Hand-over note: firing card for furnace heater zones

The customer builds diffusion furnaces for wafer plants. Each heater zone is switched by two back-to-back thyristors in a power module. They need a plug-in firing card that drives both gates while the temperature controller asks for heat. Technicians exchange it whole, with nothing to set on site. 300 a year.

**Fixed by the module**
- Card-edge socket: 2 x 10 contacts at 3.96 mm, slot 43.86 x 2.0 x 7.5 mm deep, for cards 1.57 ±0.15 mm thick. Its key, between contacts 3 and 4, needs a 1 mm slot.
- Two M4 retaining screws, 78.7 mm apart, centred on the socket, 16.9 mm out from its floor.
- Contacts: 24 V on 1, return on 2. Thyristor one: gate 8, cathode J (behind 8). Thyristor two: gate E (behind 5), cathode 5.
- Supply 24 V DC ±10%, 0.25 A at most.

**Fixed by the controller**
- Cable with a 9-pin D-sub plug and 4-40 screws; plugging on takes up to 30 N.
- Demand is 24 V on pin 9 against pin 8, 15 mA at most, kept separate from the supply. Technicians want to see it on the card.

**Targets**
- Room: 130 mm from the socket floor to the card's far end, without the plug; 100 mm wide; 20 mm thick. Under 90 g.
- Gates measure 3 to 20 ohm. Each needs current that peaks at 0.5 A, lasts at least 30 µs and starts within 1 ms of demand.
- Heating stops within half a mains cycle of demand ending. No firing with the cable off.
- Zone: 120 V AC, 50 or 60 Hz, from an isolated winding. IEC 60664-1, pollution degree 2: reinforced insulation from gates to 24 V side, tested at 1.5 kV; basic between gates.
- Cabinet air, 5 to 45 °C.

We assemble electronics, with surface-mount, wave and hand soldering, a machine shop, and outside suppliers for circuit boards, mouldings, sheet metal, castings, windings and catalogue parts.

---

**Getting half an ampere across the barrier**

The card carries no heater current. Its job is to put short, strong pulses into two gates that sit at heater potential, from a 24 V supply that must stay isolated from them.

The simplest candidate is an optically driven pilot triac that takes gate current from the heater circuit itself. At 120 V AC the peak is 170 V, so a triac good for 1 A peak needs about 170 ohm in series. To get 0.5 A into a 10 ohm gate, the line must first reach 0.5 x 180 = 90 V. At 60 Hz that is about 1.5 ms after the zero crossing, and the brief allows 1 ms. I choose pulse transformers, which don't wait for the line.

A transformer can't hold one long pulse. Half a cycle at 50 Hz with 12 V on the winding is 120,000 µVs, and a small potted part is rated at 500 µVs. So the card sends a train, 37 µs on in every 243 µs, for as long as the demand lasts.

A PNP Darlington discharges a 1.5 µF film capacitor through both primaries in series. Between pulses, 120 ohm recharges the capacitor backwards through the primaries and resets the cores. Primaries in parallel would see the full voltage and drive the gates harder. But with 3 ohm gates and 3.3 ohm in each lead, the capacitor would empty through about 3.2 ohm with a time constant of 5 µs, far short of the 30 µs asked for. A capacitor large enough to hold 26.4 V would use up the 500 µVs in 19 µs. In series, with equal gates, each sees half: 13.2 V x 40 µs = 528 µVs if the capacitor didn't droop. It does, and I estimate a peak of 450 µVs, still to be tested, above all with unequal gates, where the one of higher resistance takes more than half. Beside a 3 ohm gate, a 20 ohm one takes 23.3 / 29.6 of the voltage. Even with the droop, 40 µs from 26.4 V then comes to about 550 µVs, before losses in the transistor and diodes. That is over the rating, so this too needs the larger transformers called for in the check below.

The price is weaker drive into high-resistance gates. With 3.3 ohm and a diode in each gate lead, a low supply gives at most (10.8 - 0.7) / 23.3 = 0.43 A into two 20 ohm gates. That falls short of the brief, and I take it up in the check below.

A quad comparator makes the timing. With 1% resistors and a 5% capacitor, the pulse should stay within 35 to 40 µs, so there is no trimmer.

The demand drives an optical coupler, with a red lamp in series. I expect about 9.5 mA; the lamp on its own branch at the same current would take the total to 19 mA, over the 15 mA limit. With the cable off, 10 kilohm holds the enable input at 0 V.

**Copper gaps set the layout**

For 120 V, pollution degree 2 and ordinary laminate, basic creepage is 1.5 mm and reinforced is 3.0 mm. Those two numbers rule the artwork: 3 mm from any gate circuit to the 24 V side, 1.5 mm between the gate circuits.

The transformers straddle the barrier. Their pin rows are 17.78 mm apart, primary towards the cable end and secondary towards the tab. With 2.0 mm pads, the two rows are 15.78 mm apart from pad to pad. At the tab, fingers 5 and 8 are 3 x 3.96 - 2.6 = 9.3 mm apart, and so are 2 and 5. Less the two unused fingers in between, 3 x 1.36 = 4.1 mm of insulation is left, still over 3 mm.

**A plug that pushes straight onto the socket floor**

A D-sub standing upright on the board would point its plug out of the card's face, and a plug with its hood doesn't fit in 20 mm. I use a right-angle socket on the edge opposite the tab, so plugging on pushes the card home. Its axis is 18.25 mm off the tab's middle. The tab's half width is 21.8 mm, so the 30 N lands within the tab and doesn't pry the card round.

The plug's axis is 6.25 mm above the component face, 7.05 mm from the board's mid-plane. The moment is 30 x 7.05 = 212 N·mm. If the tab took it all at the key slot, where 42.6 mm of width is left, the section modulus is 42.6 x 1.6² / 6 = 18.2 mm³ and the stress 12 MPa, small for glass-epoxy. I considered a 1.5 mm aluminium carrier plate under the board. It would add about 35 g to a 66 g card, break the 90 g limit and put metal beside the gate circuits. The bare board is enough.

**The tab and its key**

The board is 1.6 mm FR4, 98.5 x 88.9 mm plus the tab. The tab is 43.6 mm wide in a 43.86 mm slot, so it can sit only 0.13 mm off centre. One millimetre narrower, it could sit 0.63 mm off, and the middle of the key would meet laminate instead of the 1 mm slot. The slot is 8 mm deep with a round end, so it keeps full width for the socket's 7.5 mm. A reversed card puts solid laminate against the key.

The tab is 11.8 mm long, which keeps the board's shoulders 4.3 mm clear of the socket's mouth. Its tip is bevelled at 30 degrees over 0.7 mm to open the contacts. Each face has ten fingers, in hard gold on nickel for repeated exchange. The corner holes are 4.3 mm for the M4 retaining screws.

At 300 a year a board house drills, plates, etches, solder-levels and routs the boards with no tooling of ours. That asks for stock drills and rounded inside corners; the tab's roots have 1 mm radii. Holes are 0.2 to 0.3 mm over the leads of the large parts.

**Bought parts and how they are held**

The D-sub, the BD680 transistor and the two 1:1 transformers (3 kV, 500 µVs) are catalogue parts. The transformer cans and the D-sub flange are both 12.5 mm high, and the small parts must stay below that.

The transistor handles about 86 mA on average: 24 V / 120 ohm for 37 µs in 243 µs is 30 mA, and 1.5 µF swinging by an estimated 9 V each time is 56 mA. At 2.5 V across it that is 0.2 W, so it needs no heat sink. It lies on a 13.3 x 16 mm copper land. Its legs are 2.29 mm apart and I want 2.3 mm pads, which would touch in a row. The middle leg therefore lands 2.7 mm further out, leaving 1.2 mm between pads. This needs leads of at least 15.3 mm, which must be stated on the order.

Three M3 x 8 screws hold the D-sub and the transistor. Through board, part, washer and nut they stand 1.0 and 0.8 mm proud, so one length serves all. The two 4-40 posts sit on split washers and have 3.0 mm of thread in the D-sub's inserts, nearly five turns.

**Screws before solder**

1. Reflow the eleven surface-mount parts. Tape the fingers, the land and the holes of the large parts.
2. Insert the small leaded parts, wave-solder, remove the tape.
3. Set the transistor and D-sub; fit screws, washers and nuts. Tightening before soldering leaves the joints unstressed.
4. Insert the transformers, solder the 20 remaining joints by hand, trim and wash.
5. Fit the split washers and posts, then fire into dummy gates and test the insulation.

**Check against the brief**

- Room: met. 114.3 mm of 130 from socket floor to D-sub shell, 88.9 mm of 100 wide, 16.5 mm of 20 over the screw heads.
- Mass: met, 66 g against 90 g.
- Socket, key and retaining screws: met on drawn sizes, with thin margins. The finished tab must stay under 1.72 mm thick, which is tighter than the usual ±10% on a 1.6 mm board, and the card can shift 0.13 mm sideways where the M4 screws have 0.15 mm. The wiring of the contacts is to be tested on the first cards.
- Cable plug and 30 N: met, 12 MPa in the tab, where FR4 bears over 300 MPa in bending, and 30 x 6.25 / (2 x 3.6) = 26 N in each D-sub screw, which sits 3.6 mm from the foot's rear edge. An M3 steel screw carries over 1,000 N.
- Supply: met on average by calculation, 3 W at most, which is 0.14 A of the 0.25 A even at 21.6 V. During a pulse the 120 ohm alone draws 26.4 / 120 = 0.22 A, so before release the control circuit's current must be added up against the 0.03 A left.
- Demand current, its separation, the lamp, and no firing with the cable off: to be tested.
- Gate peak of 0.5 A: missed from about 10 ohm up. I estimate 0.65 A on the first pulse into 10 ohm but 0.48 A on later ones, and 0.4 A, then 0.3 A, into 20 ohm on a low supply. Before release, the primaries must go in parallel, on transformers rated for at least 26.4 V x 40 µs = 1,056 µVs, with the capacitor, gate resistors and pulse interval worked out anew within the supply's 0.25 A, the BD680's rated 4 A and the 1 ms allowed for the start. The larger transformers may cost room and weight.
- Pulse length of 30 µs, start within 1 ms, stop within half a cycle: to be tested. I expect 35 µs at least and a start in 0.3 ms.
- Insulation: to be tested, at 1.5 kV on every card. The gaps are set to 3 and 1.5 mm.
- 5 to 45 °C: to be tested; the card is specified for 0 to 55 °C.
- No setting on site: met.
- 300 a year: met, with no moulds or dies.

Weak spots I accept, except for the resistor's heat:
- The gaps suit 120 V only, so this card can't serve 208 to 480 V zones.
- If the transistor fails short, the capacitor blocks all but one pulse, but the 5 W charging resistor then takes 24² / 120 = 4.8 W, and 5.8 W at the top of the supply range. That heat I don't accept: before release, the card must get a thermal cut-off that breaks the current when the resistor overheats. Tests must show that it opens on this fault and holds through normal firing at 45 °C. The model doesn't have either change yet: it still has the primaries in series on the 500 µVs transformers, with the capacitor, gate resistors and pulse interval chosen for them, and it lacks the thermal cut-off.
- The key slot passes only 0.18 mm from the fingers on either side, so the routing must be held closely.
- The board has no solder mask, so the gaps rely on washing after soldering and on a cabinet no dirtier than pollution degree 2, for which they are sized.

design.py (build123d, millimetres) builds the pieces and their assembly, and ends with product, the parts list, where each made piece names the folder of its shop programs. Its other words: joins: how the copies of a body hold; order: each copy with the way it comes from, and how far; show: about six seconds of the product at work; part_of: the larger machine; yearly: how many are made in a year; spec: the ratings, loads, sizes and flows of such a product.

FILE: design.py
"""Firing card for the two thyristors of one furnace zone."""
from math import radians, tan

from build123d import *


# The power module gives the supply, the controller the demand. The heater zone hangs on an isolated winding.
SUPPLY_VOLTS, DEMAND_VOLTS, ZONE_VOLTS = 24, 24, 120

# Board. All places are (x, y) as seen from the solder side, from the corner below the D-sub.
LENGTH, WIDTH, THICK = 98.5, 88.9, 1.6
MIDDLE = WIDTH / 2
CORNER_HOLE, CORNER_INSET = 4.3, 5.1
CORNER_HOLES = [(LENGTH - CORNER_INSET, y) for y in (CORNER_INSET, WIDTH - CORNER_INSET)]
SCREW_HOLE = 3.2
LAND_AT, LAND_SIZE = (54.8, 14.3), (13.3, 16)  # copper that cools the power transistor

# Tab for a 2 x 10 card-edge socket of 3.96 pitch, whose slot is 43.86 x 2.0 x 7.5 deep
TAB_WIDTH = 43.6
TAB_LENGTH, TAB_ROOT = 11.8, 1
TIP = LENGTH + TAB_LENGTH
BEVEL, BEVEL_DEPTH = 30, 0.7
FINGERS, FINGER_PITCH, FINGER_WIDTH, FINGER_LENGTH = 10, 3.96, 2.6, 9.7
FINGER_Y = [MIDDLE + ((FINGERS - 1) / 2 - k) * FINGER_PITCH for k in range(FINGERS)]
KEY_Y, KEY_WIDTH, KEY_DEPTH = (FINGER_Y[2] + FINGER_Y[3]) / 2, 1, 8

# Right-angle D-sub socket, IEC 60807-3 shell E, with 4-40 UNC locking posts
DSUB_AT = (2, 62.7)  # middle of the flange's front face
FLANGE_WIDTH, FLANGE_HEIGHT, FLANGE_THICK, FLANGE_CORNER = 30.8, 12.5, 0.8, 1
DSUB_AXIS = FLANGE_HEIGHT / 2
SHELL_WIDTH, SHELL_HEIGHT, SHELL_LENGTH, SHELL_CORNER, SHELL_SLANT, SHELL_WALL = 17.2, 7.9, 6, 2.5, 10, 0.4
CONTACT_PITCH, ROW_PITCH, FIRST_ROW = 2.77, 2.84, 8.1
MATING_PIN, SOCKET_D, SOCKET_LENGTH, TAIL_D = 1.02, 1.6, 5.5, 0.7
POST_SPAN, POST_D, POST_LENGTH, POST_CHAMFER, POST_THREAD, POST_PITCH = 25, 4.75, 4.8, 0.3, 2.84, 0.635
POST_FLATS, POST_HEX, POST_STUD, POST_BORE = 5, 1.5, 4.8, 3.6
RING_BORE, RING_D, RING_THICK, RING_SPLIT = 3.1, 5.6, 1, 0.4  # DIN 7980 washer under each post, pressed flat
FOOT_HOLE, FOOT_LENGTH, FOOT_THICK = 9.4, 13, 2.5
EAR_DEPTH, BLOCK_WIDTH = 4.8, 16
LONG_ROW, SHORT_ROW = (FIRST_ROW + ROW_PITCH, DSUB_AXIS + ROW_PITCH / 2), (FIRST_ROW, DSUB_AXIS - ROW_PITCH / 2)  # reach, height
LONG_Y, SHORT_Y = ([((n - 1) / 2 - k) * CONTACT_PITCH for k in range(n)] for n in (5, 4))
CONTACTS = [(row, y) for row, ys in ((LONG_ROW, LONG_Y), (SHORT_ROW, SHORT_Y)) for y in ys]
DSUB_SIDES = [DSUB_AT[1] + side * POST_SPAN / 2 for side in (1, -1)]
DSUB_SCREWS = [(DSUB_AT[0] + FOOT_HOLE, y) for y in DSUB_SIDES]

# Power transistor, TO-126, lying on its metal back; its place is that of its screw
TRANSISTOR_AT = (55.4, 10.8)
CASE_WIDTH, CASE_LENGTH, CASE_THICK, CASE_HEAD = 7.8, 11, 2.7, 3.8
LEG_D, LEG_ROOT = 0.9, 2  # across the corners of a flat leg, and its length inside the case
LEG_PITCH, OUTER_LEG, MIDDLE_LEG = 2.29, 16.4, 19.1
LEGS = [(-LEG_PITCH, OUTER_LEG), (0, MIDDLE_LEG), (LEG_PITCH, OUTER_LEG)]

# Two like potted pulse transformers: pins 1 and 2 are the primary, 4 and 3 the secondary; either way round is right
CAN_LENGTH, CAN_WIDTH, CAN_HEIGHT, CAN_CORNER = 22, 10.5, FLANGE_HEIGHT, 1
PIN_ROWS, PIN_PITCH, PIN_D = 17.78, 5.08, 0.8

LEAD_LENGTH, LEAD_BEND = THICK + 1.1, 1  # leads are trimmed after soldering

# ISO 7045 screw, DIN 137 washer, ISO 4032 nut
THREAD, SCREW_LENGTH, HEAD_D, HEAD_HEIGHT, HEAD_CROWN = 3, 8, 5.6, 2.4, 1.6
RECESS_SPAN, RECESS_WIDTH, RECESS_DEPTH, RECESS_SLOPE, RECESS_TURN = 3.2, 0.8, 1.7, 58, 70
WASHER_D, WASHER_THICK, NUT_FLATS, NUT_HEIGHT = 7, 0.5, 5.5, 2.4

GRID, GRID_ZERO = 2.54, (-0.3, -0.6)


def grid(*steps):
    """Places on the artwork's 0.1 inch grid."""
    return [(GRID_ZERO[0] + GRID * i, GRID_ZERO[1] + GRID * j) for i, j in steps]


def around(centre, offsets):
    return [(centre[0] + x, centre[1] + y) for x, y in offsets]


def dual_in_line(i, j, n):
    """The 2 n pins of a chip whose pin 1 is at grid step i, j."""
    return grid(*[(i - k, j) for k in range(n)], *[(i - k, j + 3) for k in reversed(range(n))])


TRANSFORMERS_AT = grid((29.5, 21), (29.5, 8))
TRANSFORMER_PINS = [(x * PIN_ROWS / 2, y * PIN_PITCH / 2) for x, y in ((-1, 1), (-1, -1), (1, -1), (1, 1))]

# Plated holes: drill, pad, and the places from pin 1 on.
# A gate circuit's copper keeps 3 from the 24 V side and 1.5 from the other gate's, so pads there are up to 0.5 small
HOLES = {
    "J1": (1.0, 2.0, around(DSUB_AT, [(reach, y) for (reach, _), y in CONTACTS])),
    "U1": (0.8, 1.7, dual_in_line(17, 27, 7)),
    "U2": (0.8, 1.7, dual_in_line(11.1, 20, 3)),
    "Q1": (1.2, 2.3, around(TRANSISTOR_AT, LEGS)),
    "T1": (1.0, 2.0, around(TRANSFORMERS_AT[0], TRANSFORMER_PINS)),
    "T2": (1.0, 2.0, around(TRANSFORMERS_AT[1], TRANSFORMER_PINS)),
    "R1": (0.8, 2.2, grid((1.3, 10.9), (6.1, 10.9))),
    "R2": (0.8, 2.0, grid((19, 32), (19, 27))),
    "R3": (0.8, 2.0, grid((9.1, 30), (9.1, 24.6))),
    "R4": (0.8, 1.7, grid((23, 32), (23, 27))),
    "R5": (0.8, 1.7, grid((24, 32), (24, 27))),
    "R6": (0.8, 1.7, grid((21.2, 32), (21.2, 28))),
    "R7": (0.8, 2.5, grid((13, 6), (13, 13))),
    "R8": (1.2, 2.3, grid((26, 28.8), (38, 28.8))),
    "R9": (0.8, 2.0, grid((28, 16), (33, 16))),
    "R10": (0.8, 2.0, grid((28, 13), (33, 13))),
    "R11": (0.8, 1.6, grid((35.1, 7), (38.2, 10))),
    "R12": (0.8, 1.5, grid((34.1, 19), (38.15, 21.3))),
    "R13": (0.8, 2.4, grid((26, 32), (33, 32))),
    "C1": (0.8, 3.0, grid((4, 3.8), (4, 5.8))),
    "C3": (0.8, 2.0, grid((12.1, 32), (16, 32))),
    "C4": (1.0, 2.9, grid((16, 15), (16, 3))),
    "C5": (0.8, 2.0, grid((26, 18), (33, 18))),
    "C6": (0.8, 2.0, grid((26, 11), (33, 11))),
    "D1": (0.9, 2.1, grid((6.1, 13), (6.1, 14))),
    "D2": (1.1, 2.4, grid((1.4, 16), (6.1, 16))),
    "D3": (1.1, 2.2, grid((33, 26), (28, 26))),
    "D5": (1.1, 2.0, grid((33, 24), (28, 24))),
    "D6": (1.1, 2.0, grid((28, 5), (33, 5))),
    "TP1": (1.0, 2.4, grid((2.2, 32.8))),
    "TP2": (1.0, 2.6, grid((4, 7.7))),
    "TP3": (1.0, 2.2, grid((14.1, 24.6))),
    "TP4": (1.0, 1.7, grid((20.1, 14))),
    "TP5": (1.0, 1.7, grid((22, 14))),
    "V1": (0.5, 2.4, grid((14, 15))),
    "V2": (0.5, 1.6, grid((35, 21.2), (35.1, 17.3), (35.1, 11))),
    "V3": (0.5, 1.7, grid((20.1, 23), (20.1, 29))),
}

# Surface-mount parts: grid steps of the middle, and the direction from pin 1 to pin 2
SURFACE_PARTS = {
    "R14": (20.1, 30.6, -90), "R15": (14, 19, 90), "R16": (16, 22, -90), "C2": (15.3, 25.1, -90), "C7": (23, 23.8, 0),
    "D7": (36.1, 12.2, -90), "R17": (37.35, 12.4, -90), "C8": (38.3, 12.4, -90),
    "D8": (36.5, 16.4, 90), "R18": (37.35, 18.8, -90), "C9": (38.3, 18.8, -90),
}


def make_board():
    solder_view = Plane((0, 0, THICK), x_dir=(1, 0, 0), z_dir=(0, 0, -1))
    with BuildPart() as board:
        with BuildSketch(solder_view) as outline:
            Rectangle(LENGTH, WIDTH, align=Align.MIN)
            with Locations((LENGTH, MIDDLE)):
                Rectangle(TAB_LENGTH, TAB_WIDTH, align=(Align.MIN, Align.CENTER))
            fillet([v for v in outline.vertices() if abs(v.X - LENGTH) < 0.01 and 0.01 < v.Y < WIDTH - 0.01], TAB_ROOT)
            with Locations((TIP, KEY_Y)):
                SlotOverall(2 * KEY_DEPTH, KEY_WIDTH, mode=Mode.SUBTRACT)
            with Locations(CORNER_HOLES):
                Circle(CORNER_HOLE / 2, mode=Mode.SUBTRACT)
            with Locations(*DSUB_SCREWS, TRANSISTOR_AT):
                Circle(SCREW_HOLE / 2, mode=Mode.SUBTRACT)
            for drill, _, places in HOLES.values():
                with Locations(places):
                    Circle(drill / 2, mode=Mode.SUBTRACT)
        extrude(amount=THICK)
        for end in (0, -1):  # the tab's tip, on either side of the key slot
            tip = board.faces().group_by(Axis.X)[-1].sort_by(Axis.Y)[end]
            chamfer(tip.edges().filter_by(Axis.Y), BEVEL_DEPTH * tan(radians(BEVEL)), BEVEL_DEPTH, reference=tip)
    return board.part


def d_outline(inset=0):
    """The D of the shell, its long side away from the board."""
    with BuildSketch() as d:
        with Locations((0, DSUB_AXIS)):
            Trapezoid(SHELL_WIDTH, SHELL_HEIGHT, 90 - SHELL_SLANT, rotation=180)
        fillet(d.vertices(), SHELL_CORNER)
        if inset:
            offset(amount=-inset)
    return d.sketch


def make_dsub_shell():
    with BuildPart() as shell:
        with BuildSketch(Plane.YZ):
            with Locations((0, DSUB_AXIS)):
                RectangleRounded(FLANGE_WIDTH, FLANGE_HEIGHT, FLANGE_CORNER)
                with GridLocations(POST_SPAN, 0, 2, 1):
                    Circle(SCREW_HOLE / 2, mode=Mode.SUBTRACT)
        extrude(amount=FLANGE_THICK)
        with BuildSketch(Plane.YZ):
            add(d_outline())
        extrude(amount=-SHELL_LENGTH)
        with BuildSketch(Plane.YZ):
            add(d_outline(SHELL_WALL))
        extrude(amount=SHELL_LENGTH, both=True, mode=Mode.SUBTRACT)
    return shell.part


def bent_lead(start, reach, height, d):
    """A lead that runs along x and is bent down through the board."""
    with BuildPart() as lead:
        with BuildLine(Plane.XZ) as way:
            FilletPolyline((start, height), (reach, height), (reach, -LEAD_LENGTH), radius=LEAD_BEND)
        with BuildSketch(Plane.YZ.offset(start)):
            with Locations((0, height)):
                Circle(d / 2)
        sweep(path=way.line)
    return lead.part


def make_contact(reach, height):
    with BuildPart() as contact:
        add(bent_lead(0, reach, height, TAIL_D))
        for d, x, mode in ((SOCKET_D, FLANGE_THICK, Mode.ADD), (MATING_PIN, 0, Mode.SUBTRACT)):
            with BuildSketch(Plane.YZ.offset(x)):
                with Locations((0, height)):
                    Circle(d / 2)
            extrude(amount=-SOCKET_LENGTH - x, mode=mode)
    return contact.part


def make_dsub_body():
    back = Plane.YZ.offset(FLANGE_THICK)
    with BuildPart() as body:
        for width, height, depth in ((FLANGE_WIDTH, FLANGE_HEIGHT, EAR_DEPTH), (FLANGE_WIDTH, FOOT_THICK, FOOT_LENGTH),
                                     (BLOCK_WIDTH, FLANGE_HEIGHT, FOOT_LENGTH)):
            with BuildSketch(back):
                Rectangle(width, height, align=(Align.CENTER, Align.MIN))
            extrude(amount=depth - FLANGE_THICK)
        with BuildSketch(back):
            add(d_outline(SHELL_WALL))
            with Locations([(y, height) for (_, height), y in CONTACTS]):
                Circle(SOCKET_D / 2, mode=Mode.SUBTRACT)
        extrude(amount=-SHELL_LENGTH - FLANGE_THICK)
        with BuildSketch(back):
            with Locations((0, DSUB_AXIS)), GridLocations(POST_SPAN, 0, 2, 1):
                Circle(POST_THREAD / 2)
        extrude(amount=EAR_DEPTH, mode=Mode.SUBTRACT)
        with Locations((FOOT_HOLE, 0, FOOT_THICK)), GridLocations(0, POST_SPAN, 1, 2):
            Hole(SCREW_HOLE / 2)
        add([Pos(0, y) * make_contact(*row) for row, y in CONTACTS], mode=Mode.SUBTRACT)
    return body.part


def make_post():
    with BuildPart() as post:
        with BuildSketch():
            Circle(POST_D / 2)
        extrude(amount=POST_LENGTH)
        chamfer(post.edges().sort_by(Axis.Z)[-1], POST_CHAMFER)
        with BuildSketch():
            RegularPolygon(POST_FLATS / 2, 6, major_radius=False)
        extrude(amount=POST_HEX)
        with BuildSketch():
            Circle(POST_THREAD / 2)
        extrude(amount=-POST_STUD)
        with Locations((0, 0, POST_LENGTH)):
            Hole(POST_THREAD / 2, POST_BORE)
    return post.part


def make_split_washer():
    with BuildPart() as washer:
        with BuildSketch():
            Circle(RING_D / 2)
            Circle(RING_BORE / 2, mode=Mode.SUBTRACT)
            Rectangle(RING_D, RING_SPLIT, align=(Align.MIN, Align.CENTER), mode=Mode.SUBTRACT)
        extrude(amount=RING_THICK)
    return washer.part


def make_leg(reach):
    return bent_lead(CASE_LENGTH - CASE_HEAD - LEG_ROOT, reach, CASE_THICK / 2, LEG_D)


def leg_place(x):
    return Location((x, 0, 0), (0, 0, -90))


def make_transistor():
    with BuildPart() as transistor:
        with BuildSketch():
            with Locations((0, CASE_HEAD)):
                Rectangle(CASE_WIDTH, CASE_LENGTH, align=(Align.CENTER, Align.MAX))
            Circle(SCREW_HOLE / 2, mode=Mode.SUBTRACT)
        extrude(amount=CASE_THICK)
        add([leg_place(x) * make_leg(reach) for x, reach in LEGS], mode=Mode.SUBTRACT)
    return transistor.part


def make_pin():
    with BuildPart() as pin:
        Cylinder(PIN_D / 2, 2 * LEAD_LENGTH)
    return pin.part


def make_transformer():
    with BuildPart() as transformer:
        with BuildSketch():
            RectangleRounded(CAN_LENGTH, CAN_WIDTH, CAN_CORNER)
        extrude(amount=CAN_HEIGHT)
        fillet(transformer.edges().group_by(Axis.Z)[-1], CAN_CORNER / 2)
        with Locations(TRANSFORMER_PINS):
            Hole(PIN_D / 2, LEAD_LENGTH)
    return transformer.part


def make_screw():
    with BuildPart() as screw:
        with BuildSketch():
            Circle(HEAD_D / 2)
        extrude(amount=HEAD_HEIGHT)
        fillet(screw.edges().sort_by(Axis.Z)[-1], HEAD_CROWN)
        with BuildSketch():
            Circle(THREAD / 2)
        extrude(amount=-SCREW_LENGTH)
        for plane in (Plane.XZ, Plane.YZ):
            with BuildSketch(plane):
                with Locations((0, HEAD_HEIGHT)):
                    Trapezoid(RECESS_SPAN, RECESS_DEPTH, RECESS_SLOPE, rotation=180, align=(Align.CENTER, Align.MIN))
            extrude(amount=RECESS_WIDTH / 2, both=True, mode=Mode.SUBTRACT)
    return screw.part


def make_washer():
    with BuildPart() as washer:
        with BuildSketch():
            Circle(WASHER_D / 2)
            Circle(SCREW_HOLE / 2, mode=Mode.SUBTRACT)
        extrude(amount=WASHER_THICK)
    return washer.part


def make_nut():
    with BuildPart() as nut:
        with BuildSketch():
            RegularPolygon(NUT_FLATS / 2, 6, major_radius=False)
            Circle(THREAD / 2, mode=Mode.SUBTRACT)
        extrude(amount=NUT_HEIGHT)
    return nut.part


def below(place, depth=0):
    """Hanging from the board's component side."""
    return Location((*place, CAN_HEIGHT - depth), (180, 0, 0))


if __name__ == "__main__":
    screw, washer, nut, post = make_screw(), make_washer(), make_nut(), make_post()
    transformer, pin = make_transformer(), make_pin()
    ears = [Location((DSUB_AT[0], y, CAN_HEIGHT - DSUB_AXIS), (0, -90, 0)) for y in DSUB_SIDES]
    clamped = [*[(place, FOOT_THICK) for place in DSUB_SCREWS], (TRANSISTOR_AT, CASE_THICK)]
    assembly = Compound(children=[
        below((0, 0), -THICK) * make_board(),  # Board-1
        below(DSUB_AT) * make_dsub_body(),  # D-sub body-1
        below(DSUB_AT) * make_dsub_shell(),  # D-sub shell-1
        *[below(DSUB_AT) * Pos(0, y) * make_contact(*LONG_ROW) for y in LONG_Y],  # Long contact
        *[below(DSUB_AT) * Pos(0, y) * make_contact(*SHORT_ROW) for y in SHORT_Y],  # Short contact
        *[ear * make_split_washer() for ear in ears],  # Split washer
        *[ear * Pos(0, 0, RING_THICK) * post for ear in ears],  # Locking post
        below(TRANSISTOR_AT) * make_transistor(),  # Power transistor-1
        *[below(TRANSISTOR_AT) * leg_place(x) * make_leg(OUTER_LEG) for x in (-LEG_PITCH, LEG_PITCH)],  # Outer leg
        below(TRANSISTOR_AT) * leg_place(0) * make_leg(MIDDLE_LEG),  # Middle leg-1
        *[below(at) * transformer for at in TRANSFORMERS_AT],  # Pulse transformer
        *[below(place) * pin for at in TRANSFORMERS_AT for place in around(at, TRANSFORMER_PINS)],  # Pulse transformer pin
        *[Location((*place, CAN_HEIGHT + THICK), (0, 0, RECESS_TURN)) * screw for place, _ in clamped],  # Screw
        *[below(place, grip) * washer for place, grip in clamped],  # Lock washer
        *[below(place, grip + WASHER_THICK) * nut for place, grip in clamped],  # Nut
    ])

DSUB = "D-sub socket, 9 contacts, right-angle, with 4-40 inserts"
TRANSISTOR = "PNP Darlington transistor BD680, TO-126 with leads of 15.3 or longer, 80 V 4 A"
TRANSFORMER = "potted pulse transformer 1:1, 2.5 mH, 500 uVs, 3 kV"
UP, DOWN = [0, 0, 1], [0, 0, -1]
UNC_4_40 = {"d": POST_THREAD, "pitch": POST_PITCH}
CONTACT = {"material": "phosphor bronze", "finish": "tin", "inside": "gold"}
LEAD = {"material": "copper ETP", "finish": "tin"}


def copies(piece, count):
    return [f"{piece}-{k + 1}" for k in range(count)]


legs = copies("Outer leg", 2) + copies("Middle leg", 1)
contacts = copies("Long contact", len(LONG_Y)) + copies("Short contact", len(SHORT_Y))
pins = copies("Pulse transformer pin", len(TRANSFORMERS_AT) * len(TRANSFORMER_PINS))
product = {
    "name": "Diffusion furnace firing card",
    "yearly": 300,
    "part_of": "diffusion furnace",
    "pieces": {
        "Board": {"folder": "board", "material": "FR4", "finish": "#b0ac84 plastic"},  # bare laminate and solder-coated copper
        # The 4-40 threads are in brass inserts, drawn as part of the body
        "D-sub body": {"bought": DSUB, "material": "PBT-GF30 V0", "finish": "black plastic", "grams": 5,
                       "threads": [{**UNC_4_40, "male": False, "from": [FLANGE_THICK, y, DSUB_AXIS], "to": [EAR_DEPTH, y, DSUB_AXIS]}
                                   for y in (-POST_SPAN / 2, POST_SPAN / 2)]},
        "D-sub shell": {"bought": DSUB, "material": "steel DC01", "finish": "nickel", "grams": 3},
        "Long contact": {"bought": DSUB, **CONTACT},
        "Short contact": {"bought": DSUB, **CONTACT},
        "Split washer": {"bought": "spring lock washer DIN 7980 size 3", "material": "spring steel", "finish": "zinc steel", "grams": 0.1},
        "Locking post": {"bought": "D-sub locking post 4-40 UNC", "material": "brass C360", "finish": "nickel", "grams": 1,
                         "threads": [{**UNC_4_40, "male": True, "from": [0, 0, 0], "to": [0, 0, -POST_STUD]},
                                     {**UNC_4_40, "male": False, "from": [0, 0, POST_LENGTH], "to": [0, 0, POST_LENGTH - POST_BORE]}]},
        # The transistor's copper back is drawn as part of its case, and its flat legs as round
        "Power transistor": {"bought": TRANSISTOR, "material": "epoxy moulding compound", "finish": "black plastic", "grams": 0.6},
        "Outer leg": {"bought": TRANSISTOR, **LEAD},
        "Middle leg": {"bought": TRANSISTOR, **LEAD},
        # Can, ferrite core, windings and potting are drawn as one solid
        "Pulse transformer": {"bought": TRANSFORMER, "material": "cast epoxy", "finish": "#27406e plastic", "grams": 7},
        "Pulse transformer pin": {"bought": TRANSFORMER, **LEAD},
        "Screw": {"bought": "ISO7045 M3x8"},
        "Lock washer": {"bought": "DIN137 M3"},
        "Nut": {"bought": "ISO4032 M3"},
    },
    "joins": [[lead, "Board-1", "solder"] for lead in legs + contacts + pins],
    # The board comes with its small parts, reflowed and then wave-soldered with the fingers, the heat land and the empty holes taped.
    # The other leads are soldered by hand once the screws are tight.
    "order": [
        {"put": ["Board-1"]},
        {"put": ["Power transistor-1", *legs], "from": DOWN, "travel": 15},
        {"put": ["D-sub body-1", "D-sub shell-1", *contacts], "from": DOWN, "travel": 15},
        {"put": copies("Screw", 3), "from": UP, "travel": 15},
        {"put": copies("Lock washer", 3), "from": DOWN, "travel": 15},
        {"put": copies("Nut", 3), "from": DOWN, "travel": 15},
        {"put": ["Pulse transformer-1", *pins[:4]], "from": DOWN, "travel": 15},
        {"put": ["Pulse transformer-2", *pins[4:]], "from": DOWN, "travel": 15},
        {"put": copies("Split washer", 2), "from": [-1, 0, 0], "travel": 15},
        {"put": copies("Locking post", 2), "from": [-1, 0, 0], "travel": 15},
    ],
    "show": [{"light": on, "seconds": seconds} for on, seconds in ((False, 1), (True, 1.5), (False, 1), (True, 2.5))],
    "spec": {
        "volts": SUPPLY_VOLTS, "demand_volts": DEMAND_VOLTS, "zone_volts_ac": ZONE_VOLTS,
        "watts": 3, "range_c": [0, 55], "grams": 66,
        "size": [TIP + SHELL_LENGTH - DSUB_AT[0], WIDTH, CAN_HEIGHT + THICK + HEAD_HEIGHT],
        "mates": [["Board-1", "card edge 2 x 10, 3.96 pitch", [TIP, MIDDLE, CAN_HEIGHT + THICK / 2], [1, 0, 0]],
                  ["D-sub shell-1", "D-sub 9 socket", [*DSUB_AT, CAN_HEIGHT - DSUB_AXIS], [-1, 0, 0]],
                  ["Locking post-1", "4-40 UNC"], ["Locking post-2", "4-40 UNC"]],
        "loads": [{"on": "D-sub shell-1", "newtons": 30, "way": [1, 0, 0]}],  # pushing the cable's plug on
    },
}
